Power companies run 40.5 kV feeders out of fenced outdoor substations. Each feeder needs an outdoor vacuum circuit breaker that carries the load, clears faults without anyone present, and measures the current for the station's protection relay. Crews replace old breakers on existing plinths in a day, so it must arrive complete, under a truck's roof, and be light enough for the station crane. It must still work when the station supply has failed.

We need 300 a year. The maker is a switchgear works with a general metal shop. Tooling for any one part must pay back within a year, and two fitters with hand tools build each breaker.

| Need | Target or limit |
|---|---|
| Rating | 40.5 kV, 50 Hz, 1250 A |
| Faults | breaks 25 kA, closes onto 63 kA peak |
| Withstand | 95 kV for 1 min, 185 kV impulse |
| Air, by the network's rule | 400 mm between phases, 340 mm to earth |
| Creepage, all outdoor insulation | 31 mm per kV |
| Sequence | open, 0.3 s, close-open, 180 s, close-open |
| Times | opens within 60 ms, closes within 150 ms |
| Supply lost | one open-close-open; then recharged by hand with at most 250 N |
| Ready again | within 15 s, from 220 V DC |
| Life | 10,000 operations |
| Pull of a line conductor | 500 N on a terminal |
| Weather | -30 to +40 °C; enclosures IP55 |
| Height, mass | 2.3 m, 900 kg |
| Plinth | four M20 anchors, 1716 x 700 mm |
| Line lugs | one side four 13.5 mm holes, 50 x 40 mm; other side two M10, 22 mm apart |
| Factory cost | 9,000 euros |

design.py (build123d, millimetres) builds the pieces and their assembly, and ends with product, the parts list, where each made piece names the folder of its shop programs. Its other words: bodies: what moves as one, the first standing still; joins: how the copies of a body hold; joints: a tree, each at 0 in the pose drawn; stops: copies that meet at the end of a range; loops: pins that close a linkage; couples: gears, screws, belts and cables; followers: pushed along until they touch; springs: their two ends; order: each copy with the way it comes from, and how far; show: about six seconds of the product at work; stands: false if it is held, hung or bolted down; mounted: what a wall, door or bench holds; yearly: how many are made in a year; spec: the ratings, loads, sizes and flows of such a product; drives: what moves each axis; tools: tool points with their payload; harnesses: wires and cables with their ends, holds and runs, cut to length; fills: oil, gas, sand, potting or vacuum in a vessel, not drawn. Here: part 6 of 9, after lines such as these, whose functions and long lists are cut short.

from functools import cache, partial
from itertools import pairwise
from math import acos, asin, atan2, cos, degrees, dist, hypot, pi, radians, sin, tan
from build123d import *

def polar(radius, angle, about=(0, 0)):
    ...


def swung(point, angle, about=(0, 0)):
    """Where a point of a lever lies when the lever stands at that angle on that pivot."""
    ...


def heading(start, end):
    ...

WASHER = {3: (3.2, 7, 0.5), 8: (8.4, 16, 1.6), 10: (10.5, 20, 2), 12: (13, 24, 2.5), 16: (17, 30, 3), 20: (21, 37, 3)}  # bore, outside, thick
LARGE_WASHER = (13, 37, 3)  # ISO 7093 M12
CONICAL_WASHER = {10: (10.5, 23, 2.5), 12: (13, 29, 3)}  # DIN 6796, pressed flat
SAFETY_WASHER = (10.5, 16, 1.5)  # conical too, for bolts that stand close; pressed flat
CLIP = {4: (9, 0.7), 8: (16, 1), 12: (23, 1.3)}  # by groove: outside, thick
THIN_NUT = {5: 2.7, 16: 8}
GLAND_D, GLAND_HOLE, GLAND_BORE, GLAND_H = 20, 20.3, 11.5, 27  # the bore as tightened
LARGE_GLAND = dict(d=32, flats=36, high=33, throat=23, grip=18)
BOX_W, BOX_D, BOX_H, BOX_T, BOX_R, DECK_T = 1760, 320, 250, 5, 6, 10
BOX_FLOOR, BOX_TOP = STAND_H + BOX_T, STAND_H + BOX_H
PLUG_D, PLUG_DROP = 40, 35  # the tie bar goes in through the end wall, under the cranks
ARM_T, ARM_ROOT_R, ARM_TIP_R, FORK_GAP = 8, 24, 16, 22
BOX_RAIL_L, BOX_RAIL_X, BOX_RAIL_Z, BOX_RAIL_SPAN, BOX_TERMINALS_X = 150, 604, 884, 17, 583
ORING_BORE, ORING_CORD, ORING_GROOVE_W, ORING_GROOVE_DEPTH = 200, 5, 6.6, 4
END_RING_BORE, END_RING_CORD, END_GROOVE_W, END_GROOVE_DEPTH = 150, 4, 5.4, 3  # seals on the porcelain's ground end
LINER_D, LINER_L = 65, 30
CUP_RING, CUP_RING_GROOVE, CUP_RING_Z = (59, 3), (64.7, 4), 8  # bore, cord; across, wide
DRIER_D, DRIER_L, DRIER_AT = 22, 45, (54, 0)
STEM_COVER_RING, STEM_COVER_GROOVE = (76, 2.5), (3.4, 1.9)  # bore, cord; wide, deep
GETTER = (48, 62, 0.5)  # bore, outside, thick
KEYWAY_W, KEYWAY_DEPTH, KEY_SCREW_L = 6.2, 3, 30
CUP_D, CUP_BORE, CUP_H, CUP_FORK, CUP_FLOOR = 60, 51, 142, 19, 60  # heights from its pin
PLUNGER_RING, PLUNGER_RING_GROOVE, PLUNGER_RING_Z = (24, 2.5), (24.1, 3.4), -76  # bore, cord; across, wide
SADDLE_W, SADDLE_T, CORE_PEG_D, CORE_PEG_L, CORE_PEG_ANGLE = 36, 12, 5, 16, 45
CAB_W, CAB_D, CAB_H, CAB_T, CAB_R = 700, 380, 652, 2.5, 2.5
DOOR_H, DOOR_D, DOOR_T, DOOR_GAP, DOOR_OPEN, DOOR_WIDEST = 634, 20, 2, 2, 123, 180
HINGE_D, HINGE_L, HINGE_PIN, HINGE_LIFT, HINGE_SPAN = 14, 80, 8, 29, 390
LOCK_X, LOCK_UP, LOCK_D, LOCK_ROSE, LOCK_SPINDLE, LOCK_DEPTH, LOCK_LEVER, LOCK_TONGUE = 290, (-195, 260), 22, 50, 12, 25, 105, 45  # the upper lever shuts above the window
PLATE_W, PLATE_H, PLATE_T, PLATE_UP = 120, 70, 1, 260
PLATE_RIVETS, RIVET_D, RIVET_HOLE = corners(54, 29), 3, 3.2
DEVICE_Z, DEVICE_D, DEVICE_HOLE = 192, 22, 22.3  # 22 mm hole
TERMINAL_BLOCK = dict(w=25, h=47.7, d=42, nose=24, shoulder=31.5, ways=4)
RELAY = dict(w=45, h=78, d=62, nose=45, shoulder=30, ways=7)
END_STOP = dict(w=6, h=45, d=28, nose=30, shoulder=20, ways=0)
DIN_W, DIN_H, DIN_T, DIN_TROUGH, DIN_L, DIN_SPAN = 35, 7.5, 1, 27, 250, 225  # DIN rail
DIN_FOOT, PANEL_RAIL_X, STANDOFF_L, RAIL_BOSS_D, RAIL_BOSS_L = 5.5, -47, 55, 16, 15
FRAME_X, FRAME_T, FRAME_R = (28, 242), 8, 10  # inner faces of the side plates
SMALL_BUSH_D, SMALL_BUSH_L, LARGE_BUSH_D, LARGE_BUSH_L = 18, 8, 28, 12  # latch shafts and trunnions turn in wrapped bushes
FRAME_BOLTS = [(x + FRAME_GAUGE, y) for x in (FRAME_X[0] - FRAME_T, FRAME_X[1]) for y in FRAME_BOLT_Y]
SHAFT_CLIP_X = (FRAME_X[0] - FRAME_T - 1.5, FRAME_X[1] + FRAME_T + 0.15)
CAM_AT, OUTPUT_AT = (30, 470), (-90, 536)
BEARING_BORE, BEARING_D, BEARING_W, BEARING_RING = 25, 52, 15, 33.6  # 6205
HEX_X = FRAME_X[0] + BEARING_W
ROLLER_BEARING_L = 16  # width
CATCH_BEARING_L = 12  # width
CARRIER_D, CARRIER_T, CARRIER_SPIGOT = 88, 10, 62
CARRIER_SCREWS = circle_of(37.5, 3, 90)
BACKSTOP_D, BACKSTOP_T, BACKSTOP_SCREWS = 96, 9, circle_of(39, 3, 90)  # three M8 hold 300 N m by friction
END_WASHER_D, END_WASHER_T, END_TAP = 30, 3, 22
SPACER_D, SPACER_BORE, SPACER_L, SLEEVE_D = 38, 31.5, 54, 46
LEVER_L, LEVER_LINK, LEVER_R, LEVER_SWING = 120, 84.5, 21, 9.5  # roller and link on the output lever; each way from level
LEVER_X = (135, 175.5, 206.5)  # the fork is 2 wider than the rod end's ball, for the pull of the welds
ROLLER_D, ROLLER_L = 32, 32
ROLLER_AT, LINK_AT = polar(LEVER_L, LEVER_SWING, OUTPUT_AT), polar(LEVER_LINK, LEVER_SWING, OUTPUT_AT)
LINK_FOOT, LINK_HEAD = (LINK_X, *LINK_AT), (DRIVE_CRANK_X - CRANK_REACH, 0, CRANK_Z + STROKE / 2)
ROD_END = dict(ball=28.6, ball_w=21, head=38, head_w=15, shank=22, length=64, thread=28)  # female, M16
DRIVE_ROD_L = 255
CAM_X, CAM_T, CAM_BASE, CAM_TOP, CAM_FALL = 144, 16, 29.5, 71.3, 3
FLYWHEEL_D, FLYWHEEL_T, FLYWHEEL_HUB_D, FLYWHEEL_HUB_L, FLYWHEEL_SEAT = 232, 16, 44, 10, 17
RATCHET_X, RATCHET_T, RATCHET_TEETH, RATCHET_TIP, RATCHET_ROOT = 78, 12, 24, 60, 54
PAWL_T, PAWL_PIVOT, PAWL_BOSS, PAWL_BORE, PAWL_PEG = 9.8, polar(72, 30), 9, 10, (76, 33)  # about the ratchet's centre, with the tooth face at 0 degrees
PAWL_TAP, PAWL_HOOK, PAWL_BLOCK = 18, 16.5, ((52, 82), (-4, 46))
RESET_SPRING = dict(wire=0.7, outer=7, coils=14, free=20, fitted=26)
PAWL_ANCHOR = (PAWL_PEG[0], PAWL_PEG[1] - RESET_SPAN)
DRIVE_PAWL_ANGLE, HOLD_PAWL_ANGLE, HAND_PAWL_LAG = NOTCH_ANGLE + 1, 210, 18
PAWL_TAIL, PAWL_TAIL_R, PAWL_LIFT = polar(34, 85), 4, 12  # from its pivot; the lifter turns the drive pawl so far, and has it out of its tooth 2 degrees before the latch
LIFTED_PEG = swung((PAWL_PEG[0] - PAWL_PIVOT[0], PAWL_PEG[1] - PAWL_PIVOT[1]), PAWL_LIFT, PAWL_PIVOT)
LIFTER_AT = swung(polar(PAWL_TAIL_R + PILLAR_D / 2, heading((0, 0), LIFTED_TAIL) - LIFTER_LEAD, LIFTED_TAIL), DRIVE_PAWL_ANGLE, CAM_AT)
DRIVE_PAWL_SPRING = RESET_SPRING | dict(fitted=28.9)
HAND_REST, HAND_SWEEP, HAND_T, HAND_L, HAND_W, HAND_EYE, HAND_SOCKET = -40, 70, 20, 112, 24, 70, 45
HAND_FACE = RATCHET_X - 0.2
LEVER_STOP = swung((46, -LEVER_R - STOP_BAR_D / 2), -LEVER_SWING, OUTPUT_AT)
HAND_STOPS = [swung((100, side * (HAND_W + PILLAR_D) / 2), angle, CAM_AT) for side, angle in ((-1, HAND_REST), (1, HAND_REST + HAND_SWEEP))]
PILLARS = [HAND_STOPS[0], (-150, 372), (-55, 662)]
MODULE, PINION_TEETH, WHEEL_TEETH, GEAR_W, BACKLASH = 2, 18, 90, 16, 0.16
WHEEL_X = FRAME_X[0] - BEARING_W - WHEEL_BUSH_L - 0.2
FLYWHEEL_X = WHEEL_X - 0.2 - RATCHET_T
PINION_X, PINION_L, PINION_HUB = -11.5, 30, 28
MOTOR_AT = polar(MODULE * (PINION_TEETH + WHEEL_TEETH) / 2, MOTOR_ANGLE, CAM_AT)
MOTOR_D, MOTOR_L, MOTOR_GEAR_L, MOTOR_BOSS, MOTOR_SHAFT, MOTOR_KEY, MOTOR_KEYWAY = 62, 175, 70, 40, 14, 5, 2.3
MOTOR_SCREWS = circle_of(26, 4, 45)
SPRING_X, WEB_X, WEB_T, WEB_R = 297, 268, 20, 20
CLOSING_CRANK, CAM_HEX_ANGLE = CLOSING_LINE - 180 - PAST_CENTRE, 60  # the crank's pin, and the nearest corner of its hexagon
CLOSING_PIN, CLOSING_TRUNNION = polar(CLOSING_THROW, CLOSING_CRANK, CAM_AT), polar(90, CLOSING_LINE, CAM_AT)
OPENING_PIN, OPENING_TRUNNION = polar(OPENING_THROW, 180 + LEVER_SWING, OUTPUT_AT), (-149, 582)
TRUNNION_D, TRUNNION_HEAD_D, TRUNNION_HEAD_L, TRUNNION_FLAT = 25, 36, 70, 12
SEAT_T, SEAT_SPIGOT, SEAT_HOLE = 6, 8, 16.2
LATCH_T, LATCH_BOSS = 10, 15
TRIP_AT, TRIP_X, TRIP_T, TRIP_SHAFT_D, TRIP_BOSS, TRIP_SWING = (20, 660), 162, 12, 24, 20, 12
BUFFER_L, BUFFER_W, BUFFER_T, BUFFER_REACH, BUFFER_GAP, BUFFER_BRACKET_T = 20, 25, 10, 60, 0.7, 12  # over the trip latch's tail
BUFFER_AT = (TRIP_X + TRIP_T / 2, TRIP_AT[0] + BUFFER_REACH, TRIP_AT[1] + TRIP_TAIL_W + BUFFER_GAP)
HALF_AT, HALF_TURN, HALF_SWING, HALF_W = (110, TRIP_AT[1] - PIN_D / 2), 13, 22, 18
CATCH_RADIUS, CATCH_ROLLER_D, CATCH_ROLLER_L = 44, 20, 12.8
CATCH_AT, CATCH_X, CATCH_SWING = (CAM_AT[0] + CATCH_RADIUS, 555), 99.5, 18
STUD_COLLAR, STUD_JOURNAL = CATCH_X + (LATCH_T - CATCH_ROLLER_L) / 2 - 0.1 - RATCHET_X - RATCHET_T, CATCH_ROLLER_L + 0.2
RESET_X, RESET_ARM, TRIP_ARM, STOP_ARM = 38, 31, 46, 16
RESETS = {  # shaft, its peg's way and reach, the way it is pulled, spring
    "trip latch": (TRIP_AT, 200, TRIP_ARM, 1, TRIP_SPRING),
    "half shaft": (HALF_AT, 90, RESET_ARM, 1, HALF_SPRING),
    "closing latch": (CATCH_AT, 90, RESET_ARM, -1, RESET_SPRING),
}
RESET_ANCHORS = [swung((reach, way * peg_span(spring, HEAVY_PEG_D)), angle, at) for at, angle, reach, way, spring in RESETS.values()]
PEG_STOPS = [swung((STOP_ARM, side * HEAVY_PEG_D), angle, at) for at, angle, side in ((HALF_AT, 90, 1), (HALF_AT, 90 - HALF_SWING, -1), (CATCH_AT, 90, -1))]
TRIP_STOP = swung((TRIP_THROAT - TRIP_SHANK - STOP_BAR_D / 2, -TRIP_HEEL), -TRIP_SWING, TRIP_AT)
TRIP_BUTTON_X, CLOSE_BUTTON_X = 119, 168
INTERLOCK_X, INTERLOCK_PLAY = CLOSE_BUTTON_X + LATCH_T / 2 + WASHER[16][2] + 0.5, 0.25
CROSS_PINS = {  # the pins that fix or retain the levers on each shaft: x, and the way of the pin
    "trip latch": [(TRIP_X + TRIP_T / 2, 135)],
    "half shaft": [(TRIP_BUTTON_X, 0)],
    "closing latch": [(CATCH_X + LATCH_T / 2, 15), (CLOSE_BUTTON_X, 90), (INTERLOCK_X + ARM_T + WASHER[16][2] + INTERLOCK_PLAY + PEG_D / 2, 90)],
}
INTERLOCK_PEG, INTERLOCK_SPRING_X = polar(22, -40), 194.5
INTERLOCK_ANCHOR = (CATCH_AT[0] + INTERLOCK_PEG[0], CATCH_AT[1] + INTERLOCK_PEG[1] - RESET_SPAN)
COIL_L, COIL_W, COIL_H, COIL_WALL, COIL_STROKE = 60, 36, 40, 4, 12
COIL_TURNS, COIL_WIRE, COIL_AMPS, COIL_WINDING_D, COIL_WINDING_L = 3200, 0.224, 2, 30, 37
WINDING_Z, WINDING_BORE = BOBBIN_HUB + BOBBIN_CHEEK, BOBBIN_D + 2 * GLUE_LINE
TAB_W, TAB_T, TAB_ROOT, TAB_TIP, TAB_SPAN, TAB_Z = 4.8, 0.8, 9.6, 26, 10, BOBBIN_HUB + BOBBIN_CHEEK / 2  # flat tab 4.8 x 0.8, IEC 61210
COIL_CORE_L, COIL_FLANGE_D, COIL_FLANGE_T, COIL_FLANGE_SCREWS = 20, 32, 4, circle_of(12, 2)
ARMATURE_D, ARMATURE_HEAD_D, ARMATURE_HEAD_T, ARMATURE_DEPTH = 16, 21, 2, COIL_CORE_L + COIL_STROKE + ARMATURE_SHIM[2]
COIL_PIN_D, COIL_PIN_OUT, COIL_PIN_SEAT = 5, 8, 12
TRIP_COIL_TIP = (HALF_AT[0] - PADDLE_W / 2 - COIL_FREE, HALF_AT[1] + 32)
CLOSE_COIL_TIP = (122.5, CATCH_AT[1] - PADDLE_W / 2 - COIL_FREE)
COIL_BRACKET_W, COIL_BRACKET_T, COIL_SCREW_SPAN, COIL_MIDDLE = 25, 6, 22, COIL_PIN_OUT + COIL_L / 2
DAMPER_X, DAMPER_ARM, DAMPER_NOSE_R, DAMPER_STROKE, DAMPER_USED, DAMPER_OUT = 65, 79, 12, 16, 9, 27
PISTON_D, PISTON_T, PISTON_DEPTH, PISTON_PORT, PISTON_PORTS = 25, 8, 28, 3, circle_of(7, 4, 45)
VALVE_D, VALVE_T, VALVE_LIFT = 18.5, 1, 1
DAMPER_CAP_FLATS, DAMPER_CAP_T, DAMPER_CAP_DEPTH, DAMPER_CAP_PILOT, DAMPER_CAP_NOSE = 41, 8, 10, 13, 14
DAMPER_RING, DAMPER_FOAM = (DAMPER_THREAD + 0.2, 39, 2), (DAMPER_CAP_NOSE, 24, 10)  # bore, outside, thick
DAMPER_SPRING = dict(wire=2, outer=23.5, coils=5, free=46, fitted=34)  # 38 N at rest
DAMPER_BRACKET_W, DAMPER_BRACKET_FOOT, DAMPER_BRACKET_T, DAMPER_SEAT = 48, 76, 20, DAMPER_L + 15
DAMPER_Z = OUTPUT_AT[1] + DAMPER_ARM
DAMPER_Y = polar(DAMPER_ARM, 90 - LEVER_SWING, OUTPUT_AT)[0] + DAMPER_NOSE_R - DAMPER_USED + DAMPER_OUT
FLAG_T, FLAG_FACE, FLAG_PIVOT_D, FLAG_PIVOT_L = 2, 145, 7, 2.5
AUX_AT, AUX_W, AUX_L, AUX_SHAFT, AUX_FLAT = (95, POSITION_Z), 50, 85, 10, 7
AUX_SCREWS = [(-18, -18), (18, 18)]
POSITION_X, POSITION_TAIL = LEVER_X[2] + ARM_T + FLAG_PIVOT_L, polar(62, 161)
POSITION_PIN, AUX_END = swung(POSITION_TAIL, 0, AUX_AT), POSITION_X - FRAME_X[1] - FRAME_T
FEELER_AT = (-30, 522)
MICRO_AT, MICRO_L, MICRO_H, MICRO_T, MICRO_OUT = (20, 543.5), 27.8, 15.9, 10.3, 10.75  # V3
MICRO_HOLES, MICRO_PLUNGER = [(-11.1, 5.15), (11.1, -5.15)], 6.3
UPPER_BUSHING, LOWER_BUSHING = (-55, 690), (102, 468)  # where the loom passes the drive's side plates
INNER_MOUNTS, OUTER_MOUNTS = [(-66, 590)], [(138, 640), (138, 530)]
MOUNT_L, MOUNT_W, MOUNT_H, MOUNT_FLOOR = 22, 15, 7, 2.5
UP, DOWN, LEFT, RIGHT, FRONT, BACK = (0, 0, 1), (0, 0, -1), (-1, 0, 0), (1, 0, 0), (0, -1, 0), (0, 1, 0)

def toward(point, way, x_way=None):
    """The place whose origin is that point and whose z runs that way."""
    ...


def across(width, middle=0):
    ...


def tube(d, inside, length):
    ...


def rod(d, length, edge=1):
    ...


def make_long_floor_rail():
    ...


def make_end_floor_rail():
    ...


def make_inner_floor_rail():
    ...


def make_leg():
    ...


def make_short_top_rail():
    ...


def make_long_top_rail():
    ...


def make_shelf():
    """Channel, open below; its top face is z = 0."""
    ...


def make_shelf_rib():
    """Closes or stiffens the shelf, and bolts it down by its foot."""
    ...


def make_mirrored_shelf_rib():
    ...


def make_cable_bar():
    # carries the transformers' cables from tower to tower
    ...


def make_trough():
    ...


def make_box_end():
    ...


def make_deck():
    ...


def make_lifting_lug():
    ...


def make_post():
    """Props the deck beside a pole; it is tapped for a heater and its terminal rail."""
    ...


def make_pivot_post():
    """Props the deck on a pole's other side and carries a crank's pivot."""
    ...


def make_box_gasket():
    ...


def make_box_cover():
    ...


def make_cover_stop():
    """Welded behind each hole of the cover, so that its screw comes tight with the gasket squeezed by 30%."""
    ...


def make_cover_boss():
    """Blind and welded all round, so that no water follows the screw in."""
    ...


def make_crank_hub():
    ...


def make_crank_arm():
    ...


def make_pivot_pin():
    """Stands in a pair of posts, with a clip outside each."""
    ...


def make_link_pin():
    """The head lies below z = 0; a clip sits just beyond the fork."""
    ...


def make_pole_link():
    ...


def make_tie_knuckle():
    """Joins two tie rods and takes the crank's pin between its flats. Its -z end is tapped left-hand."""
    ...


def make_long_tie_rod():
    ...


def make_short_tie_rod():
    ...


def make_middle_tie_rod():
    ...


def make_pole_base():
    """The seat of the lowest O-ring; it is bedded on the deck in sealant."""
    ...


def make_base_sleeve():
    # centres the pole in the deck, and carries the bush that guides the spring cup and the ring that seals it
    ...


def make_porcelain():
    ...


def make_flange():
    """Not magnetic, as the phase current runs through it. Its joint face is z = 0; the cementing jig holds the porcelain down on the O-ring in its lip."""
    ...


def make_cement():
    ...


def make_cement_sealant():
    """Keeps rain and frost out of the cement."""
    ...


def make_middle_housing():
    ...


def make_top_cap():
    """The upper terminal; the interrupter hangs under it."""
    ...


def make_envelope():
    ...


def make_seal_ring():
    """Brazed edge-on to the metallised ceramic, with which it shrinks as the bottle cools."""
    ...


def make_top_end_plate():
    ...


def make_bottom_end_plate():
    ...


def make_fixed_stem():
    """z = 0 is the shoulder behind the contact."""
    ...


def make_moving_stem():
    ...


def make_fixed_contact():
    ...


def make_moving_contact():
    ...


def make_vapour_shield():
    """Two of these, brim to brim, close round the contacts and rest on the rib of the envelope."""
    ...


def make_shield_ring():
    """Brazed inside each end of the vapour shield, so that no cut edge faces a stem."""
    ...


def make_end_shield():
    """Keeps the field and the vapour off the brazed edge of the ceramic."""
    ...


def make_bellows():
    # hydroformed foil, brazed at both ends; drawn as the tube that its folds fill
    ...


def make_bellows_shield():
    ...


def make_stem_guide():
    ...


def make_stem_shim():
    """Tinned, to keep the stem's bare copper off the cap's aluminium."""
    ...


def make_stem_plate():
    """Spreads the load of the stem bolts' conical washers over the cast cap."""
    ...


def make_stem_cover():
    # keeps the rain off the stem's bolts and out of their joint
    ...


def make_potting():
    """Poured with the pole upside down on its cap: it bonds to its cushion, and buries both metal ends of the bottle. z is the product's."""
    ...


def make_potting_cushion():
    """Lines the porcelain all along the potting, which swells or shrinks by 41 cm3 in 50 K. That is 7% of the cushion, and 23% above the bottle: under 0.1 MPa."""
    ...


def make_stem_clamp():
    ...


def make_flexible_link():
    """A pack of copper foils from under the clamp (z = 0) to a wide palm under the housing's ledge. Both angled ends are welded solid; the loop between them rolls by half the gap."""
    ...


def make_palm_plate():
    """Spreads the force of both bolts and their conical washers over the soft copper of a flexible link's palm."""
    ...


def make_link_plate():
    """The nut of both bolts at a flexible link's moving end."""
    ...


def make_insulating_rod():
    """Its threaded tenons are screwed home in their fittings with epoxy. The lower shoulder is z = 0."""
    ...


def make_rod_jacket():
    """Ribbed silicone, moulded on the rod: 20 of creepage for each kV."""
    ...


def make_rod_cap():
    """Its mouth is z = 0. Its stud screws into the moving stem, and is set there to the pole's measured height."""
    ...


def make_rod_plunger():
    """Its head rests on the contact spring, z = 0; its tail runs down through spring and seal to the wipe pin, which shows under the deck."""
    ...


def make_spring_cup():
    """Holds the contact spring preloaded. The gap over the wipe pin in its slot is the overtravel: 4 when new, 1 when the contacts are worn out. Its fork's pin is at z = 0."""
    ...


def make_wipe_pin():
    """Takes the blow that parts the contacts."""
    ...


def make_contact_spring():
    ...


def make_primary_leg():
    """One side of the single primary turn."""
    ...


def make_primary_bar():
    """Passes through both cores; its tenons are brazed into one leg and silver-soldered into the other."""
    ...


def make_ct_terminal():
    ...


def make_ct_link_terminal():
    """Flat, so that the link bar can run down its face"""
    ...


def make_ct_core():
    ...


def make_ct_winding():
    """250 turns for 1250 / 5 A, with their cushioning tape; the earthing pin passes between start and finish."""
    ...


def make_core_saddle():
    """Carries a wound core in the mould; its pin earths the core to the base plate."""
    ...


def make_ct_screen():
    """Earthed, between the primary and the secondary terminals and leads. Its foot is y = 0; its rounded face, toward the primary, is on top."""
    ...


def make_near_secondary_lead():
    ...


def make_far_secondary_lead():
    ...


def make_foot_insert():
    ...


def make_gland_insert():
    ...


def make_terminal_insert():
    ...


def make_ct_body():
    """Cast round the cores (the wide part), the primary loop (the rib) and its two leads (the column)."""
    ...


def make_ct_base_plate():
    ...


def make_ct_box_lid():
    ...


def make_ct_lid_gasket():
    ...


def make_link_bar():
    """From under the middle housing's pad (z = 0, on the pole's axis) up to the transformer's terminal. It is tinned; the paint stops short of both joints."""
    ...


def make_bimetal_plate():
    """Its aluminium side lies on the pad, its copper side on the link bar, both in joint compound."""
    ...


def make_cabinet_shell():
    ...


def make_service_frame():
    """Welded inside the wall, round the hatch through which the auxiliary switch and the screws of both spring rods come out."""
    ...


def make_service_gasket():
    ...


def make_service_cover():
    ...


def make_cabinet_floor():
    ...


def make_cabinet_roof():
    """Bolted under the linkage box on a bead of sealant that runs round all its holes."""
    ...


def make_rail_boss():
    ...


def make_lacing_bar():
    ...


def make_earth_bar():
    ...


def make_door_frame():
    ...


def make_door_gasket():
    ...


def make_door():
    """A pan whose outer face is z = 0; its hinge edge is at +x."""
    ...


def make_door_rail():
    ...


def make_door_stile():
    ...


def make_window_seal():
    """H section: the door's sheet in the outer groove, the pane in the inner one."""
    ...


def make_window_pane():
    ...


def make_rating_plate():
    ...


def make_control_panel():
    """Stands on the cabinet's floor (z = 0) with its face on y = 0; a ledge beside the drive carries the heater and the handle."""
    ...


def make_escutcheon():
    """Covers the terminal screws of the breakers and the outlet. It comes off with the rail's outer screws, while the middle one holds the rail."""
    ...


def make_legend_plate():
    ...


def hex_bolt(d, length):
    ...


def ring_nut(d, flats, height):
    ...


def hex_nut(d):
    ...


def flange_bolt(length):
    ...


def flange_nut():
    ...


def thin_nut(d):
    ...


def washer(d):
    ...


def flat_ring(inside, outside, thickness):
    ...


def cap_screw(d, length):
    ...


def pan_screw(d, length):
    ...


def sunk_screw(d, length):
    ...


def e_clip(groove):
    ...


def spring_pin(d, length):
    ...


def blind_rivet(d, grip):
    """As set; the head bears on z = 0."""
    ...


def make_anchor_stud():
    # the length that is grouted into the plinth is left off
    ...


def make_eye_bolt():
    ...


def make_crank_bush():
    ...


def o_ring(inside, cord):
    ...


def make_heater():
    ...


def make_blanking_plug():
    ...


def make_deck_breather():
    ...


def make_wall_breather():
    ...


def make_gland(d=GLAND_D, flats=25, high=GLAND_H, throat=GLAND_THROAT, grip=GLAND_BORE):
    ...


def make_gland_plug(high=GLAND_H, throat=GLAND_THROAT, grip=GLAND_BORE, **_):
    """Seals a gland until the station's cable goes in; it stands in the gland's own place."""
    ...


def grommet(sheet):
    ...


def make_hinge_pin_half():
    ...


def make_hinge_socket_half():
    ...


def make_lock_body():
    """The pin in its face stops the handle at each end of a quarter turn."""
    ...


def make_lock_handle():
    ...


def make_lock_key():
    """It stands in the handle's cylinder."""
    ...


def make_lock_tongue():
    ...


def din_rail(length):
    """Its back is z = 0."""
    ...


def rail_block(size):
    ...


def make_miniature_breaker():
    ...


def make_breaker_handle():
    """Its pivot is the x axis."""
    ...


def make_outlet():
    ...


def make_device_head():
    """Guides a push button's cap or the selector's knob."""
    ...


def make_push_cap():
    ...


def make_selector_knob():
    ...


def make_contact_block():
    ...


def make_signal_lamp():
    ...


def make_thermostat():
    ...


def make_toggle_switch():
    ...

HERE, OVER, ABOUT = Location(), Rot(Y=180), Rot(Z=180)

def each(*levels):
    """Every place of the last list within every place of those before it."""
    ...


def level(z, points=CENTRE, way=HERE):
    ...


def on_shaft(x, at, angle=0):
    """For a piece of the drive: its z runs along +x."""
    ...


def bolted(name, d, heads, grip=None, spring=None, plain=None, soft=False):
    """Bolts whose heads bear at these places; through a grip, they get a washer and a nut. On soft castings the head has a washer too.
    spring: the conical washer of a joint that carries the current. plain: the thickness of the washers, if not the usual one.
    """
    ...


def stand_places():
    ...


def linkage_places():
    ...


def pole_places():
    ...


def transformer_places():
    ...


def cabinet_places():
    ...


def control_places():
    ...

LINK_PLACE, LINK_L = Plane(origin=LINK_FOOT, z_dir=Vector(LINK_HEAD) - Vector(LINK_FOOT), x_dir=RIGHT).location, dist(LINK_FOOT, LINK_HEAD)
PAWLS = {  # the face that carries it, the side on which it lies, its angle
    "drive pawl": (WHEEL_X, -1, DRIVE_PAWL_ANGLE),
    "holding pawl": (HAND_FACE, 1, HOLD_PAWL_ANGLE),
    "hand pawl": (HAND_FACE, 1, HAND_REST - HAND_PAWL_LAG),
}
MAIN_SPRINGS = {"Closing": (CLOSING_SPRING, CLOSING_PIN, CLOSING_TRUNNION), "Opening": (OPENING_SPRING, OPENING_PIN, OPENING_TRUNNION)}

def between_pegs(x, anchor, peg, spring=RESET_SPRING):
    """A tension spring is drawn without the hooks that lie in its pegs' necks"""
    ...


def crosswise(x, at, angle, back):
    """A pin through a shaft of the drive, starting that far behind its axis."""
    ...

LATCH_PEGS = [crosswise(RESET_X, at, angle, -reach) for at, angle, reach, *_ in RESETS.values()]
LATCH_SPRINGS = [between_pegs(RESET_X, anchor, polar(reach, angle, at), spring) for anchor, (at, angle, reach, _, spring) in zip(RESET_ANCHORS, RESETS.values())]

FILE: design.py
def drive_places():
    left, right = FRAME_X
    outside = (left - FRAME_T, right + FRAME_T)
    (backstop, roller_seat), seats = ([on_shaft(x, at) * way for x, way in ((left, OVER), (right, HERE))] for at in (CAM_AT, OUTPUT_AT))
    flywheel, motor = [on_shaft(FLYWHEEL_X, CAM_AT) * OVER], on_shaft(left, MOTOR_AT, 270) * OVER
    catch, catch_bearing = (on_shaft(x, polar(CATCH_RADIUS, 0, CAM_AT)) for x in (RATCHET_X + RATCHET_T, CATCH_X + (LATCH_T - CATCH_BEARING_L) / 2))
    roller = [on_shaft((LEVER_X[0] + ARM_T + LEVER_X[1] - ROLLER_L) / 2, ROLLER_AT)]
    mounts = [toward((right, *at), LEFT, UP) for at in INNER_MOUNTS] + [toward((outside[1], *at), RIGHT, UP) for at in OUTER_MOUNTS]
    pegs = (LIFTED_PEG, PAWL_PEG, PAWL_PEG)
    pawls = [(face, side, [swung(point, angle, CAM_AT) for point in (PAWL_PIVOT, peg, PAWL_ANCHOR)]) for (face, side, angle), peg in zip(PAWLS.values(), pegs)]
    drive_pawl, *plain_pawls = (on_shaft(face + side * (PAWL_T / 2 + 0.1) - PAWL_T / 2, CAM_AT, angle) for face, side, angle in PAWLS.values())
    drive_spring, *pawl_springs = (between_pegs(face + side * PAWL_HOOK, anchor, peg, spring) for (face, side, (_, peg, anchor)), spring in zip(pawls, (DRIVE_PAWL_SPRING, RESET_SPRING, RESET_SPRING)))
    places = {
        "Gear side plate": [on_shaft(outside[0], CAM_AT)],
        "Spring side plate": [on_shaft(right, CAM_AT)],
        "Small bush": [on_shaft(outside[0], at) for at in (CLOSING_TRUNNION, OPENING_TRUNNION)] + [on_shaft(x, at) for x in (outside[0], right) for at, *_ in RESETS.values()],
        "Large bush": [on_shaft(outside[1] - LARGE_BUSH_L, at) for at in (CLOSING_TRUNNION, OPENING_TRUNNION)],
        "Snap bushing": [on_shaft(outside[0], UPPER_BUSHING), on_shaft(right, UPPER_BUSHING), on_shaft(right, LOWER_BUSHING)],
        "Tie mount": mounts,
        "Tie mount screw": each(mounts, level(MOUNT_FLOOR)),
        **bolted("Drive", 10, level(BOX_FLOOR, FRAME_BOLTS), BOX_T + CAB_T + FRAME_T),
        "Pillar": [on_shaft(left, at) for at in PILLARS],
        "Stop post": [on_shaft(left, HAND_STOPS[1])],
        "Stop bar": [on_shaft(0, at) for at in (LEVER_STOP, TRIP_STOP)],
        "Gear side bolt": [toward((outside[0], *at), LEFT) for at in (*PILLARS, HAND_STOPS[1])] + each([backstop], level(FRAME_T + BACKSTOP_T, BACKSTOP_SCREWS)),
        "Spring side bolt": [toward((outside[1], *at), RIGHT) for at in PILLARS],
        "Bearing carrier": [*seats, roller_seat],
        "Backstop carrier": [backstop],
        "Carrier screw": each([*seats, roller_seat], level(FRAME_T + CARRIER_T, CARRIER_SCREWS)),
        **dict.fromkeys(("Backstop outer ring", "Backstop inner ring"), each([backstop], level(0) + level(-BEARING_W))),
        **dict.fromkeys(("Roller bearing outer ring", "Roller bearing inner ring"), [roller_seat]),
        **dict.fromkeys(("Bearing outer ring", "Bearing inner ring"), seats),
        "Cam shaft": [on_shaft(0, CAM_AT, CAM_HEX_ANGLE)],
        "Closing cam": [on_shaft(CAM_X, CAM_AT)],
        "Cam spacer": [on_shaft(x, CAM_AT) for x in (CAM_X - SPACER_L, CAM_X + CAM_T)],
        "Snail": [on_shaft(CAM_X + CAM_T + SPACER_L, CAM_AT)],
        "Hand ratchet": [on_shaft(RATCHET_X, CAM_AT)],
        "Lever sleeve": [on_shaft(HEX_X, CAM_AT)],
        "Hand lever": [on_shaft(HAND_FACE - HAND_T, CAM_AT, HAND_REST)],
        "Latch roller stud": [catch],
        "Latch roller clip": [catch * Pos(0, 0, STUD_COLLAR + STUD_JOURNAL + 0.025)],
        "Latch roller": [catch * Pos(0, 0, STUD_COLLAR + 0.1)],
        **dict.fromkeys(("Latch roller cup", "Latch roller needles"), [catch_bearing]),
        "Gear wheel": [on_shaft(WHEEL_X, CAM_AT)],
        "Wheel bush": [on_shaft(WHEEL_X, CAM_AT)],
        "Motor ratchet": [on_shaft(FLYWHEEL_X, CAM_AT)],
        "Flywheel": flywheel,
        "Shaft end washer": each(flywheel, level(FLYWHEEL_SEAT)),
        "Shaft end bolt": each(flywheel, level(FLYWHEEL_SEAT + END_WASHER_T)),
        "Pawl": plain_pawls,
        "Drive pawl": [drive_pawl * Pos(*PAWL_PIVOT) * Rot(Z=PAWL_LIFT) * Pos(*PAWL_PIVOT).inverse()],
        "Drive pawl spring": [drive_spring],
        "Pawl lifter": [toward((outside[0], *LIFTER_AT), LEFT)],
        "Lifter bolt": [toward((left, *LIFTER_AT), RIGHT)],
        "Pawl block": [on_shaft(left, CAM_AT, HOLD_PAWL_ANGLE)],
        "Pawl screw": [toward((face, *pivot), (side, 0, 0)) for face, side, (pivot, _, _) in pawls],
        "Pawl peg": [toward((face + side * PAWL_HOOK, *peg), (side, 0, 0)) for face, side, (_, peg, _) in pawls],
        "Pawl anchor": [toward((face + side * PAWL_HOOK, *anchor), (side, 0, 0)) for face, side, (_, _, anchor) in pawls],
        "Reset spring": pawl_springs + LATCH_SPRINGS[2:],
        "Motor": [motor],
        "Motor shaft": [motor],
        "Motor screw": each([motor], level(FRAME_T, MOTOR_SCREWS)),
        "Pinion": [on_shaft(PINION_X, MOTOR_AT, 90)],
        "Pinion screw": [crosswise(PINION_X + (GEAR_W + PINION_L) / 2, MOTOR_AT, 270, -MOTOR_SHAFT / 2 - 8)],
        "Output shaft": [on_shaft(0, OUTPUT_AT, 180 + LEVER_SWING)],
        "Output lever": [on_shaft(x, OUTPUT_AT, LEVER_SWING) for x in LEVER_X],
        "Damper arm": [on_shaft(DAMPER_X, OUTPUT_AT, 90 + LEVER_SWING)],
        "Roller pin": [on_shaft(0, ROLLER_AT)],
        "Cam roller": roller,
        **dict.fromkeys(("Cam roller cup", "Cam roller needles"), each(roller, level(0) + level(ROLLER_L - ROLLER_BEARING_L))),
        "Rod end pin": [on_shaft(0, LINK_AT)],
        "Rod end": [LINK_PLACE * OVER * Rot(Z=90), LINK_PLACE * Pos(0, 0, LINK_L)],
        "Rod end ball": [toward(LINK_FOOT, RIGHT), toward(LINK_HEAD, BACK)],
        "Drive rod": [LINK_PLACE * Pos(0, 0, (LINK_L - DRIVE_ROD_L) / 2)],
        "Drive rod nut": [LINK_PLACE * Pos(0, 0, ROD_END["length"]), LINK_PLACE * Pos(0, 0, LINK_L - ROD_END["length"]) * OVER],
        "Closing crank": [on_shaft(WEB_X, CAM_AT, CAM_HEX_ANGLE)],
        "Opening crank": [on_shaft(WEB_X, OUTPUT_AT, 180 + LEVER_SWING)],
        "Spring crank pin": [crosswise(WEB_X + WEB_T / 2, at, angle + 90, WEB_R) for at, angle in ((CAM_AT, CAM_HEX_ANGLE), (OUTPUT_AT, LEVER_SWING))],
        "Spring rod screw": [on_shaft(WEB_X + WEB_T, pin) for _, pin, _ in MAIN_SPRINGS.values()],
        "Trunnion": [on_shaft(0, at, heading(pin, at)) for _, pin, at in MAIN_SPRINGS.values()],
        "Trunnion clip": [on_shaft(SHAFT_CLIP_X[0] + 0.05, at, 90) for _, _, at in MAIN_SPRINGS.values()],
    }
    for name, (spring, pin, trunnion) in MAIN_SPRINGS.items():
        line, flat = crosswise(SPRING_X, pin, heading(pin, trunnion), 0), dist(pin, trunnion) + TRUNNION_FLAT
        far = flat + 2 * SEAT_T + spring["fitted"]
        places[f"{name} spring rod"] = [line]
        places[f"{name} spring seat"] = each([line], level(flat) + level(far, way=OVER))
        places[f"{name} spring"] = each([line], level(flat + SEAT_T))
        places[f"{name} spring nut"] = each([line], level(far))
    return places

def release_places():
    left, right = FRAME_X
    coils = [toward((TRIP_BUTTON_X, *TRIP_COIL_TIP), BACK, LEFT), toward((CLOSE_BUTTON_X, *CLOSE_COIL_TIP), UP)]
    frames = each(coils, level(-COIL_PIN_OUT))
    bobbins = each(frames, level(COIL_WALL - COIL_L))
    damper = [toward((DAMPER_X, DAMPER_Y, DAMPER_Z), FRONT)]
    piston = each(damper, level(-PISTON_DEPTH - PISTON_T))
    switch, limit = [on_shaft(right + FRAME_T, AUX_AT)], [on_shaft(right - MICRO_T, MICRO_AT)]
    feeler, interlock_peg = right - THIN_NUT[5], swung(INTERLOCK_PEG, 0, CATCH_AT)
    trip_pin, *pins = [(x, RESETS[name][0], angle) for name, own in CROSS_PINS.items() for x, angle in own]
    return {
        "Trip latch shaft": [on_shaft(0, TRIP_AT)],
        "Half shaft": [on_shaft(0, HALF_AT)],
        "Closing latch shaft": [on_shaft(0, CATCH_AT)],
        "Latch shaft clip": [on_shaft(x + 0.025, at, 180) for at in (HALF_AT, CATCH_AT) for x in SHAFT_CLIP_X],
        "Trip latch": [on_shaft(TRIP_X, TRIP_AT)],
        "Closing latch": [on_shaft(CATCH_X, CATCH_AT)],
        "Trip paddle": [on_shaft(TRIP_BUTTON_X - LATCH_T / 2, HALF_AT)],
        "Closing paddle": [on_shaft(CLOSE_BUTTON_X - LATCH_T / 2, CATCH_AT)],
        "Trip latch pin": [crosswise(*trip_pin, TRIP_BOSS)],
        "Cross pin": [crosswise(*pin, LATCH_BOSS) for pin in pins],
        "Trip latch peg": LATCH_PEGS[:1],
        "Trip latch spring": LATCH_SPRINGS[:1],
        "Half shaft spring": LATCH_SPRINGS[1:2],
        "Latch buffer": [Pos(BUFFER_AT)],
        "Buffer bracket": each([Pos(BUFFER_AT)], level(BUFFER_T)),
        "Reset peg": LATCH_PEGS[1:],
        "Reset anchor": [on_shaft(RESET_X, at) for at in RESET_ANCHORS],
        "Stop pin": [on_shaft(left - FRAME_T, at) for at in PEG_STOPS],
        "Closing interlock": [on_shaft(INTERLOCK_X, CATCH_AT)],
        "Interlock washer": [on_shaft(x, CATCH_AT) for x in (CLOSE_BUTTON_X + LATCH_T / 2, INTERLOCK_X + ARM_T + INTERLOCK_PLAY)],
        "Interlock peg": [on_shaft(INTERLOCK_SPRING_X, interlock_peg)],
        "Interlock anchor": [on_shaft(INTERLOCK_SPRING_X, INTERLOCK_ANCHOR) * OVER],
        "Interlock spring": [between_pegs(INTERLOCK_SPRING_X, INTERLOCK_ANCHOR, interlock_peg)],
        "Coil frame": frames,
        "Coil bobbin": bobbins,
        "Coil winding": each(bobbins, level(WINDING_Z)),
        "Coil washer": each(bobbins, level(WINDING_Z + COIL_WINDING_L)),
        "Coil tab": each(bobbins, [toward((0, y + TAB_T / 2, TAB_Z), FRONT) for y in across(TAB_SPAN)]),
        "Coil bush": each(frames, level(-COIL_L)),
        "Coil core": frames,
        "Coil core screw": each(frames, level(COIL_FLANGE_T, COIL_FLANGE_SCREWS)),
        "Armature": each(frames, level(-ARMATURE_DEPTH)),
        "Armature shim": each(frames, level(-ARMATURE_DEPTH)),
        "Armature pin": coils,
        "Armature clip": each(frames, level(COIL_FLANGE_T, way=Rot(Z=90))),
        "Armature spring": each(frames, level(-COIL_L, way=OVER)),
        "Coil screw": each(coils, [toward((x, COIL_H / 2 + COIL_BRACKET_T, -COIL_MIDDLE), BACK) for x in across(COIL_SCREW_SPAN)]),
        "Trip coil bracket": [Pos(left, TRIP_COIL_TIP[0] - COIL_MIDDLE, TRIP_COIL_TIP[1] + COIL_H / 2)],
        "Closing coil bracket": [toward((right, CLOSE_COIL_TIP[0] + COIL_H / 2, CLOSE_COIL_TIP[1] - COIL_MIDDLE), BACK, LEFT)],
        "Damper cylinder": damper,
        "Damper sleeve": damper,
        "Damper spring": each(piston, level(-DAMPER_SPRING["fitted"])),
        "Damper piston": piston,
        "Damper valve": each(piston, level(-VALVE_T)),
        "Damper valve clip": each(piston, level(-VALVE_T - VALVE_LIFT - CLIP[8][1])),
        "Damper sealing ring": damper,
        "Damper cap": damper,
        "Damper O-ring": each(damper, level(DAMPER_RING[2] + DAMPER_CAP_T / 2)),
        "Damper foam": each(damper, level(-DAMPER_CAP_PILOT, way=OVER)),
        "Damper nut": each(damper, level(-DAMPER_SEAT)),
        "Damper bracket": each(damper, level(-DAMPER_SEAT - DAMPER_BRACKET_T)),
        "Auxiliary switch": switch,
        "Auxiliary rotor": switch,
        "Auxiliary screw": each(switch, level(-FRAME_T, AUX_SCREWS, OVER)),
        "Position flag": [on_shaft(POSITION_X, AUX_AT)],
        "Position flag screw": [toward((POSITION_X, *AUX_AT), LEFT)],
        "Flag link": [on_shaft(POSITION_X - (FLAG_PIVOT_L + FLAG_T) / 2, ROLLER_AT, heading(ROLLER_AT, POSITION_PIN))],
        "Flag pivot": [toward((POSITION_X - FLAG_PIVOT_L, *ROLLER_AT), RIGHT), toward((POSITION_X, *POSITION_PIN), LEFT), toward((feeler, *FEELER_AT), LEFT)],
        "Flag pivot nut": [toward((right, *FEELER_AT), LEFT), toward((POSITION_X + FLAG_T, *POSITION_PIN), RIGHT)],
        "Charge flag": [on_shaft(feeler - (FLAG_PIVOT_L + FLAG_T) / 2, FEELER_AT)],
        "Limit switch": limit,
        "Limit plunger": limit,
        "Limit switch screw": each(limit, level(MICRO_T + FRAME_T + WASHER[3][2], MICRO_HOLES)),
        "Limit switch washer": each(limit, level(MICRO_T + FRAME_T, MICRO_HOLES)),
        "Limit switch nut": each(limit, level(0, MICRO_HOLES, OVER)),
    }


PLACES = stand_places() | linkage_places() | pole_places() | transformer_places() | cabinet_places() | control_places() | drive_places() | release_places()

# Like fasteners are one item of the parts list, wherever they serve.
LIKE = {
    "Flange bolt": ("Lower flange bolt", "Upper flange bolt", "Cap bolt"),
    "Flange nut": ("Lower flange nut", "Upper flange nut", "Cap nut"),
    "Conical washer": ("Stem lock washer", "Clamp lock washer", "Inner link lock washer", "Outer link lock washer"),
    "Safety washer": ("CT terminal lock washer",),
    "Large washer": ("Pad head washer", "Pad washer"),
    "M12 washer": ("Shelf washer", "Box washer", "Eye washer", "CT plate washer"),
    "M12 nut": ("Shelf nut", "Box nut", "Eye nut", "Pad nut", "CT plate nut"),
    "M10 washer": ("CT terminal washer", "Cabinet washer", "Drive washer"),
    "M10 nut": ("Clamp nut", "CT terminal nut", "Cabinet nut", "Drive nut"),
    "M5 pan screw": ("Box rail screw", "Roof bond screw", "Door bond screw", "Panel bond screw", "Standoff rear screw", "Standoff front screw", "Rail screw", "Guard screw"),
}
PLACES |= {name: [place for use in uses for place in PLACES[use]] for name, uses in LIKE.items()}


def placed(name, shape):
    return [place * shape for place in PLACES[name]]


if __name__ == "__main__":
    assembly = Compound(children=[
        *placed("Long floor rail", make_long_floor_rail()),  # Long floor rail
        *placed("End floor rail", make_end_floor_rail()),  # End floor rail
        *placed("Inner floor rail", make_inner_floor_rail()),  # Inner floor rail
        *placed("Leg", make_leg()),  # Leg
        *placed("Short top rail", make_short_top_rail()),  # Short top rail
        *placed("Long top rail", make_long_top_rail()),  # Long top rail
        *placed("Cable bar", make_cable_bar()),  # Cable bar
        *placed("Shelf", make_shelf()),  # Shelf
        *placed("Shelf rib", make_shelf_rib()),  # Shelf rib
        *placed("Mirrored shelf rib", make_mirrored_shelf_rib()),  # Mirrored shelf rib
        *placed("Anchor stud", make_anchor_stud()),  # Anchor stud
        *placed("Anchor washer", washer(20)),  # Anchor washer
        *placed("Anchor nut", hex_nut(20)),  # Anchor nut
        *placed("Earth bolt", hex_bolt(12, 25)),  # Earth bolt
        *placed("Earth washer", washer(12)),  # Earth washer
        *placed("Earth nut", hex_nut(12)),  # Earth nut
        *placed("Shelf bolt", hex_bolt(12, 30)),  # Shelf bolt
        *placed("M12 washer", washer(12)),  # M12 washer
        *placed("M12 nut", hex_nut(12)),  # M12 nut
        *placed("Box bolt", hex_bolt(12, 30)),  # Box bolt
        *placed("Eye bolt", make_eye_bolt()),  # Eye bolt
        *placed("Trough", make_trough()),  # Trough
        *placed("Box end", make_box_end()),  # Box end
        *placed("Deck", make_deck()),  # Deck
        *placed("Lifting lug", make_lifting_lug()),  # Lifting lug
        *placed("Post", make_post()),  # Post
        *placed("Pivot post", make_pivot_post()),  # Pivot post
        *placed("Box gasket", make_box_gasket()),  # Box gasket
        *placed("Box cover", make_box_cover()),  # Box cover
        *placed("Cover stop", make_cover_stop()),  # Cover stop
        *placed("Box cover screw", hex_bolt(6, 20)),  # Box cover screw
        *placed("Cover boss", make_cover_boss()),  # Cover boss
        *placed("Blanking plug", make_blanking_plug()),  # Blanking plug
        *placed("Deck breather", make_deck_breather()),  # Deck breather
        *placed("Box heater", make_heater()),  # Box heater
        *placed("Box heater screw", pan_screw(5, 35)),  # Box heater screw
        *placed("Box rail", din_rail(BOX_RAIL_L)),  # Box rail
        *placed("M5 pan screw", pan_screw(5, 10)),  # M5 pan screw
        *placed("Box terminal", rail_block(TERMINAL_BLOCK)),  # Box terminal
        *placed("Box end stop", rail_block(END_STOP)),  # Box end stop
        *placed("Box lacing bar", make_lacing_bar()),  # Box lacing bar
        *placed("Crank hub", make_crank_hub()),  # Crank hub
        *placed("Crank arm", make_crank_arm()),  # Crank arm
        *placed("Crank bush", make_crank_bush()),  # Crank bush
        *placed("Pivot pin", make_pivot_pin()),  # Pivot pin
        *placed("Pivot clip", e_clip(12)),  # Pivot clip
        *placed("Tie pin", make_link_pin()),  # Tie pin
        *placed("Tie clip", e_clip(12)),  # Tie clip
        *placed("Crank pin", make_link_pin()),  # Crank pin
        *placed("Crank clip", e_clip(12)),  # Crank clip
        *placed("Cup pin", make_link_pin()),  # Cup pin
        *placed("Cup clip", e_clip(12)),  # Cup clip
        *placed("Pole link", make_pole_link()),  # Pole link
        *placed("Tie knuckle", make_tie_knuckle()),  # Tie knuckle
        *placed("Long tie rod", make_long_tie_rod()),  # Long tie rod
        *placed("Short tie rod", make_short_tie_rod()),  # Short tie rod
        *placed("Middle tie rod", make_middle_tie_rod()),  # Middle tie rod
        *placed("Tie lock nut", thin_nut(16)),  # Tie lock nut
        *placed("Left-hand lock nut", thin_nut(16)),  # Left-hand lock nut
        *placed("Pole base C", make_pole_base()),  # Pole base C
        *placed("Pole base B", make_pole_base()),  # Pole base B
        *placed("Pole base A", make_pole_base()),  # Pole base A
        *placed("Middle housing C", make_middle_housing()),  # Middle housing C
        *placed("Middle housing B", make_middle_housing()),  # Middle housing B
        *placed("Middle housing A", make_middle_housing()),  # Middle housing A
        *placed("Top cap C", make_top_cap()),  # Top cap C
        *placed("Top cap B", make_top_cap()),  # Top cap B
        *placed("Top cap A", make_top_cap()),  # Top cap A
        *placed("Link bar C", make_link_bar()),  # Link bar C
        *placed("Link bar B", make_link_bar()),  # Link bar B
        *placed("Link bar A", make_link_bar()),  # Link bar A
        *placed("Base sleeve", make_base_sleeve()),  # Base sleeve
        *placed("Liner bush", tube(LINER_D, CUP_D, LINER_L)),  # Liner bush
        *placed("Cup O-ring", o_ring(*CUP_RING)),  # Cup O-ring
        *placed("Desiccant", rod(DRIER_D, DRIER_L)),  # Desiccant
        *placed("Porcelain", make_porcelain()),  # Porcelain
        *placed("Flange", make_flange()),  # Flange
        *placed("Cement", make_cement()),  # Cement
        *placed("Cement sealant", make_cement_sealant()),  # Cement sealant
        *placed("O-ring", o_ring(ORING_BORE, ORING_CORD)),  # O-ring
        *placed("Porcelain O-ring", o_ring(END_RING_BORE, END_RING_CORD)),  # Porcelain O-ring
        *placed("Base bolt", flange_bolt(30)),  # Base bolt
        *placed("Flange bolt", flange_bolt(40)),  # Flange bolt
        *placed("Flange nut", flange_nut()),  # Flange nut
        *placed("Stem shim", make_stem_shim()),  # Stem shim
        *placed("Stem plate", make_stem_plate()),  # Stem plate
        *placed("Conical washer", flat_ring(*CONICAL_WASHER[10])),  # Conical washer
        *placed("Stem bolt", hex_bolt(10, 50)),  # Stem bolt
        *placed("Stem cover", make_stem_cover()),  # Stem cover
        *placed("Stem cover O-ring", o_ring(*STEM_COVER_RING)),  # Stem cover O-ring
        *placed("Stem cover screw", pan_screw(5, 12)),  # Stem cover screw
        *placed("Envelope", make_envelope()),  # Envelope
        *placed("Seal ring", make_seal_ring()),  # Seal ring
        *placed("Top end plate", make_top_end_plate()),  # Top end plate
        *placed("Bottom end plate", make_bottom_end_plate()),  # Bottom end plate
        *placed("Fixed stem", make_fixed_stem()),  # Fixed stem
        *placed("Moving stem", make_moving_stem()),  # Moving stem
        *placed("Fixed contact", make_fixed_contact()),  # Fixed contact
        *placed("Moving contact", make_moving_contact()),  # Moving contact
        *placed("Vapour shield", make_vapour_shield()),  # Vapour shield
        *placed("Shield ring", make_shield_ring()),  # Shield ring
        *placed("End shield", make_end_shield()),  # End shield
        *placed("Getter", flat_ring(*GETTER)),  # Getter
        *placed("Bellows", make_bellows()),  # Bellows
        *placed("Bellows shield", make_bellows_shield()),  # Bellows shield
        *placed("Stem guide", make_stem_guide()),  # Stem guide
        *placed("Guide screw", cap_screw(5, 20)),  # Guide screw
        *placed("Key screw", cap_screw(6, KEY_SCREW_L)),  # Key screw
        *placed("Potting", make_potting()),  # Potting
        *placed("Potting cushion", make_potting_cushion()),  # Potting cushion
        *placed("Stem clamp", make_stem_clamp()),  # Stem clamp
        *placed("Clamp bolt", hex_bolt(10, 50)),  # Clamp bolt
        *placed("M10 nut", hex_nut(10)),  # M10 nut
        *placed("Flexible link", make_flexible_link()),  # Flexible link
        *placed("Link plate", make_link_plate()),  # Link plate
        *placed("Inner link bolt", hex_bolt(10, 45)),  # Inner link bolt
        *placed("Palm plate", make_palm_plate()),  # Palm plate
        *placed("Outer link bolt", cap_screw(10, 35)),  # Outer link bolt
        *placed("Safety washer", flat_ring(*SAFETY_WASHER)),  # Safety washer
        *placed("Rod cap", make_rod_cap()),  # Rod cap
        *placed("Stem lock nut", thin_nut(16)),  # Stem lock nut
        *placed("Insulating rod", make_insulating_rod()),  # Insulating rod
        *placed("Rod jacket", make_rod_jacket()),  # Rod jacket
        *placed("Rod plunger", make_rod_plunger()),  # Rod plunger
        *placed("Plunger O-ring", o_ring(*PLUNGER_RING)),  # Plunger O-ring
        *placed("Wipe pin", make_wipe_pin()),  # Wipe pin
        *placed("Contact spring", make_contact_spring()),  # Contact spring
        *placed("Spring cup", make_spring_cup()),  # Spring cup
        *placed("Bimetal plate", make_bimetal_plate()),  # Bimetal plate
        *placed("Pad bolt", hex_bolt(12, 50)),  # Pad bolt
        *placed("Large washer", flat_ring(*LARGE_WASHER)),  # Large washer
        *placed("Pad lock washer", flat_ring(*CONICAL_WASHER[12])),  # Pad lock washer
        *placed("CT body", make_ct_body()),  # CT body
        *placed("Primary leg", make_primary_leg()),  # Primary leg
        *placed("Primary bar", make_primary_bar()),  # Primary bar
        *placed("Core saddle", make_core_saddle()),  # Core saddle
        *placed("CT screen", make_ct_screen()),  # CT screen
        *placed("Screen screw", sunk_screw(4, 16)),  # Screen screw
        *placed("Core earthing pin", spring_pin(CORE_PEG_D, CORE_PEG_L)),  # Core earthing pin
        *placed("CT core", make_ct_core()),  # CT core
        *placed("CT winding", make_ct_winding()),  # CT winding
        *placed("Near secondary lead", make_near_secondary_lead()),  # Near secondary lead
        *placed("Far secondary lead", make_far_secondary_lead()),  # Far secondary lead
        *placed("CT line terminal", make_ct_terminal()),  # CT line terminal
        *placed("CT link terminal", make_ct_link_terminal()),  # CT link terminal
        *placed("Foot insert", make_foot_insert()),  # Foot insert
        *placed("Terminal insert", make_terminal_insert()),  # Terminal insert
        *placed("Gland insert", make_gland_insert()),  # Gland insert
        *placed("Secondary screw", pan_screw(5, 8)),  # Secondary screw
        *placed("CT lid gasket", make_ct_lid_gasket()),  # CT lid gasket
        *placed("CT box lid", make_ct_box_lid()),  # CT box lid
        *placed("CT lid screw", pan_screw(5, 12)),  # CT lid screw
        *placed("CT gland", make_gland()),  # CT gland
        *placed("CT base plate", make_ct_base_plate()),  # CT base plate
        *placed("CT foot bolt", hex_bolt(12, 25)),  # CT foot bolt
        *placed("CT plate bolt", hex_bolt(12, 30)),  # CT plate bolt
        *placed("CT terminal bolt", hex_bolt(10, 45)),  # CT terminal bolt
        *placed("M10 washer", washer(10)),  # M10 washer
        *placed("Cabinet shell", make_cabinet_shell()),  # Cabinet shell
        *placed("Cabinet floor", make_cabinet_floor()),  # Cabinet floor
        *placed("Cabinet roof", make_cabinet_roof()),  # Cabinet roof
        *placed("Door frame", make_door_frame()),  # Door frame
        *placed("Door", make_door()),  # Door
        *placed("Door rail", make_door_rail()),  # Door rail
        *placed("Door stile", make_door_stile()),  # Door stile
        *placed("Door gasket", make_door_gasket()),  # Door gasket
        *placed("Cabinet bolt", hex_bolt(10, 25)),  # Cabinet bolt
        *placed("Roof grommet", grommet(CAB_T)),  # Roof grommet
        *placed("Wall lacing bar", make_lacing_bar()),  # Wall lacing bar
        *placed("Floor lacing bar", make_lacing_bar()),  # Floor lacing bar
        *placed("Roof lacing bar", make_lacing_bar()),  # Roof lacing bar
        *placed("Roof boss", make_rail_boss()),  # Roof boss
        *placed("Service frame", make_service_frame()),  # Service frame
        *placed("Service gasket", make_service_gasket()),  # Service gasket
        *placed("Service cover", make_service_cover()),  # Service cover
        *placed("Service screw", pan_screw(5, 14)),  # Service screw
        *placed("Wall breather", make_wall_breather()),  # Wall breather
        *placed("Wall breather nut", ring_nut(PLUG_D, 50, 6)),  # Wall breather nut
        *placed("Floor gland", make_gland()),  # Floor gland
        *placed("Floor gland nut", ring_nut(GLAND_D, 26, 6)),  # Floor gland nut
        *placed("Floor gland plug", make_gland_plug()),  # Floor gland plug
        *placed("Large gland", make_gland(**LARGE_GLAND)),  # Large gland
        *placed("Large gland nut", ring_nut(LARGE_GLAND["d"], 41, 6)),  # Large gland nut
        *placed("Large gland plug", make_gland_plug(**LARGE_GLAND)),  # Large gland plug
        *placed("Wall gland", make_gland()),  # Wall gland
        *placed("Wall gland nut", ring_nut(GLAND_D, 26, 6)),  # Wall gland nut
        *placed("Shelf gland", make_gland()),  # Shelf gland
        *placed("Shelf gland nut", ring_nut(GLAND_D, 26, 6)),  # Shelf gland nut
        *placed("Hinge pin half", make_hinge_pin_half()),  # Hinge pin half
        *placed("Hinge socket half", make_hinge_socket_half()),  # Hinge socket half
        *placed("Hinge ring", tube(HINGE_D, HINGE_PIN + 0.1, 1)),  # Hinge ring
        *placed("Window seal", make_window_seal()),  # Window seal
        *placed("Window pane", make_window_pane()),  # Window pane
        *placed("Rating plate", make_rating_plate()),  # Rating plate
        *placed("Plate rivet", blind_rivet(RIVET_D, PLATE_T + DOOR_T)),  # Plate rivet
        *placed("Door boss", make_rail_boss()),  # Door boss
        *placed("Lock body", make_lock_body()),  # Lock body
        *placed("Lock nut", ring_nut(LOCK_D, 27, 5)),  # Lock nut
        *placed("Lock handle", make_lock_handle()),  # Lock handle
        *placed("Lock key", make_lock_key()),  # Lock key
        *placed("Lock tongue", make_lock_tongue()),  # Lock tongue
        *placed("Control panel", make_control_panel()),  # Control panel
        *placed("Panel screw", hex_bolt(6, 12)),  # Panel screw
        *placed("Panel nut", hex_nut(6)),  # Panel nut
        *placed("Panel boss", make_rail_boss()),  # Panel boss
        *placed("Close push button", make_push_cap()),  # Close push button
        *placed("Open push button", make_push_cap()),  # Open push button
        *placed("Push button head", make_device_head()),  # Push button head
        *placed("Push button contacts", make_contact_block()),  # Push button contacts
        *placed("Selector", make_device_head()),  # Selector
        *placed("Selector knob", make_selector_knob()),  # Selector knob
        *placed("Selector contacts", make_contact_block()),  # Selector contacts
        *placed("Signal lamp", make_signal_lamp()),  # Signal lamp
        *placed("Signal lamp nut", ring_nut(DEVICE_D, 27, 5)),  # Signal lamp nut
        *placed("Thermostat", make_thermostat()),  # Thermostat
        *placed("Light switch", make_toggle_switch()),  # Light switch
        *placed("Light switch nut", ring_nut(6, 8, 1.6)),  # Light switch nut
        *placed("Legend plate", make_legend_plate()),  # Legend plate
        *placed("Escutcheon", make_escutcheon()),  # Escutcheon
        *placed("Panel rail", din_rail(DIN_L)),  # Panel rail
        *placed("Wall rail", din_rail(DIN_L)),  # Wall rail
        *placed("Rail standoff", ring_nut(5, 8, STANDOFF_L)),  # Rail standoff
        *placed("Miniature breaker", make_miniature_breaker()),  # Miniature breaker
        *placed("Breaker handle", make_breaker_handle()),  # Breaker handle
        *placed("Motor breaker", make_miniature_breaker()),  # Motor breaker
        *placed("Motor breaker handle", make_breaker_handle()),  # Motor breaker handle
        *placed("Outlet", make_outlet()),  # Outlet
        *placed("Rail boss", make_rail_boss()),  # Rail boss
        *placed("Earth bar", make_earth_bar()),  # Earth bar
        *placed("Earth bar screw", pan_screw(5, 16)),  # Earth bar screw
        *placed("Earth lug screw", pan_screw(5, 8)),  # Earth lug screw
        *placed("Control terminal", rail_block(TERMINAL_BLOCK)),  # Control terminal
        *placed("Secondary terminal", rail_block(TERMINAL_BLOCK)),  # Secondary terminal
        *placed("Relay", rail_block(RELAY)),  # Relay
        *placed("End stop", rail_block(END_STOP)),  # End stop
        *placed("Cabinet heater", make_heater()),  # Cabinet heater
        *placed("Cabinet heater screw", pan_screw(5, 35)),  # Cabinet heater screw
        *placed("Heater nut", hex_nut(5)),  # Heater nut
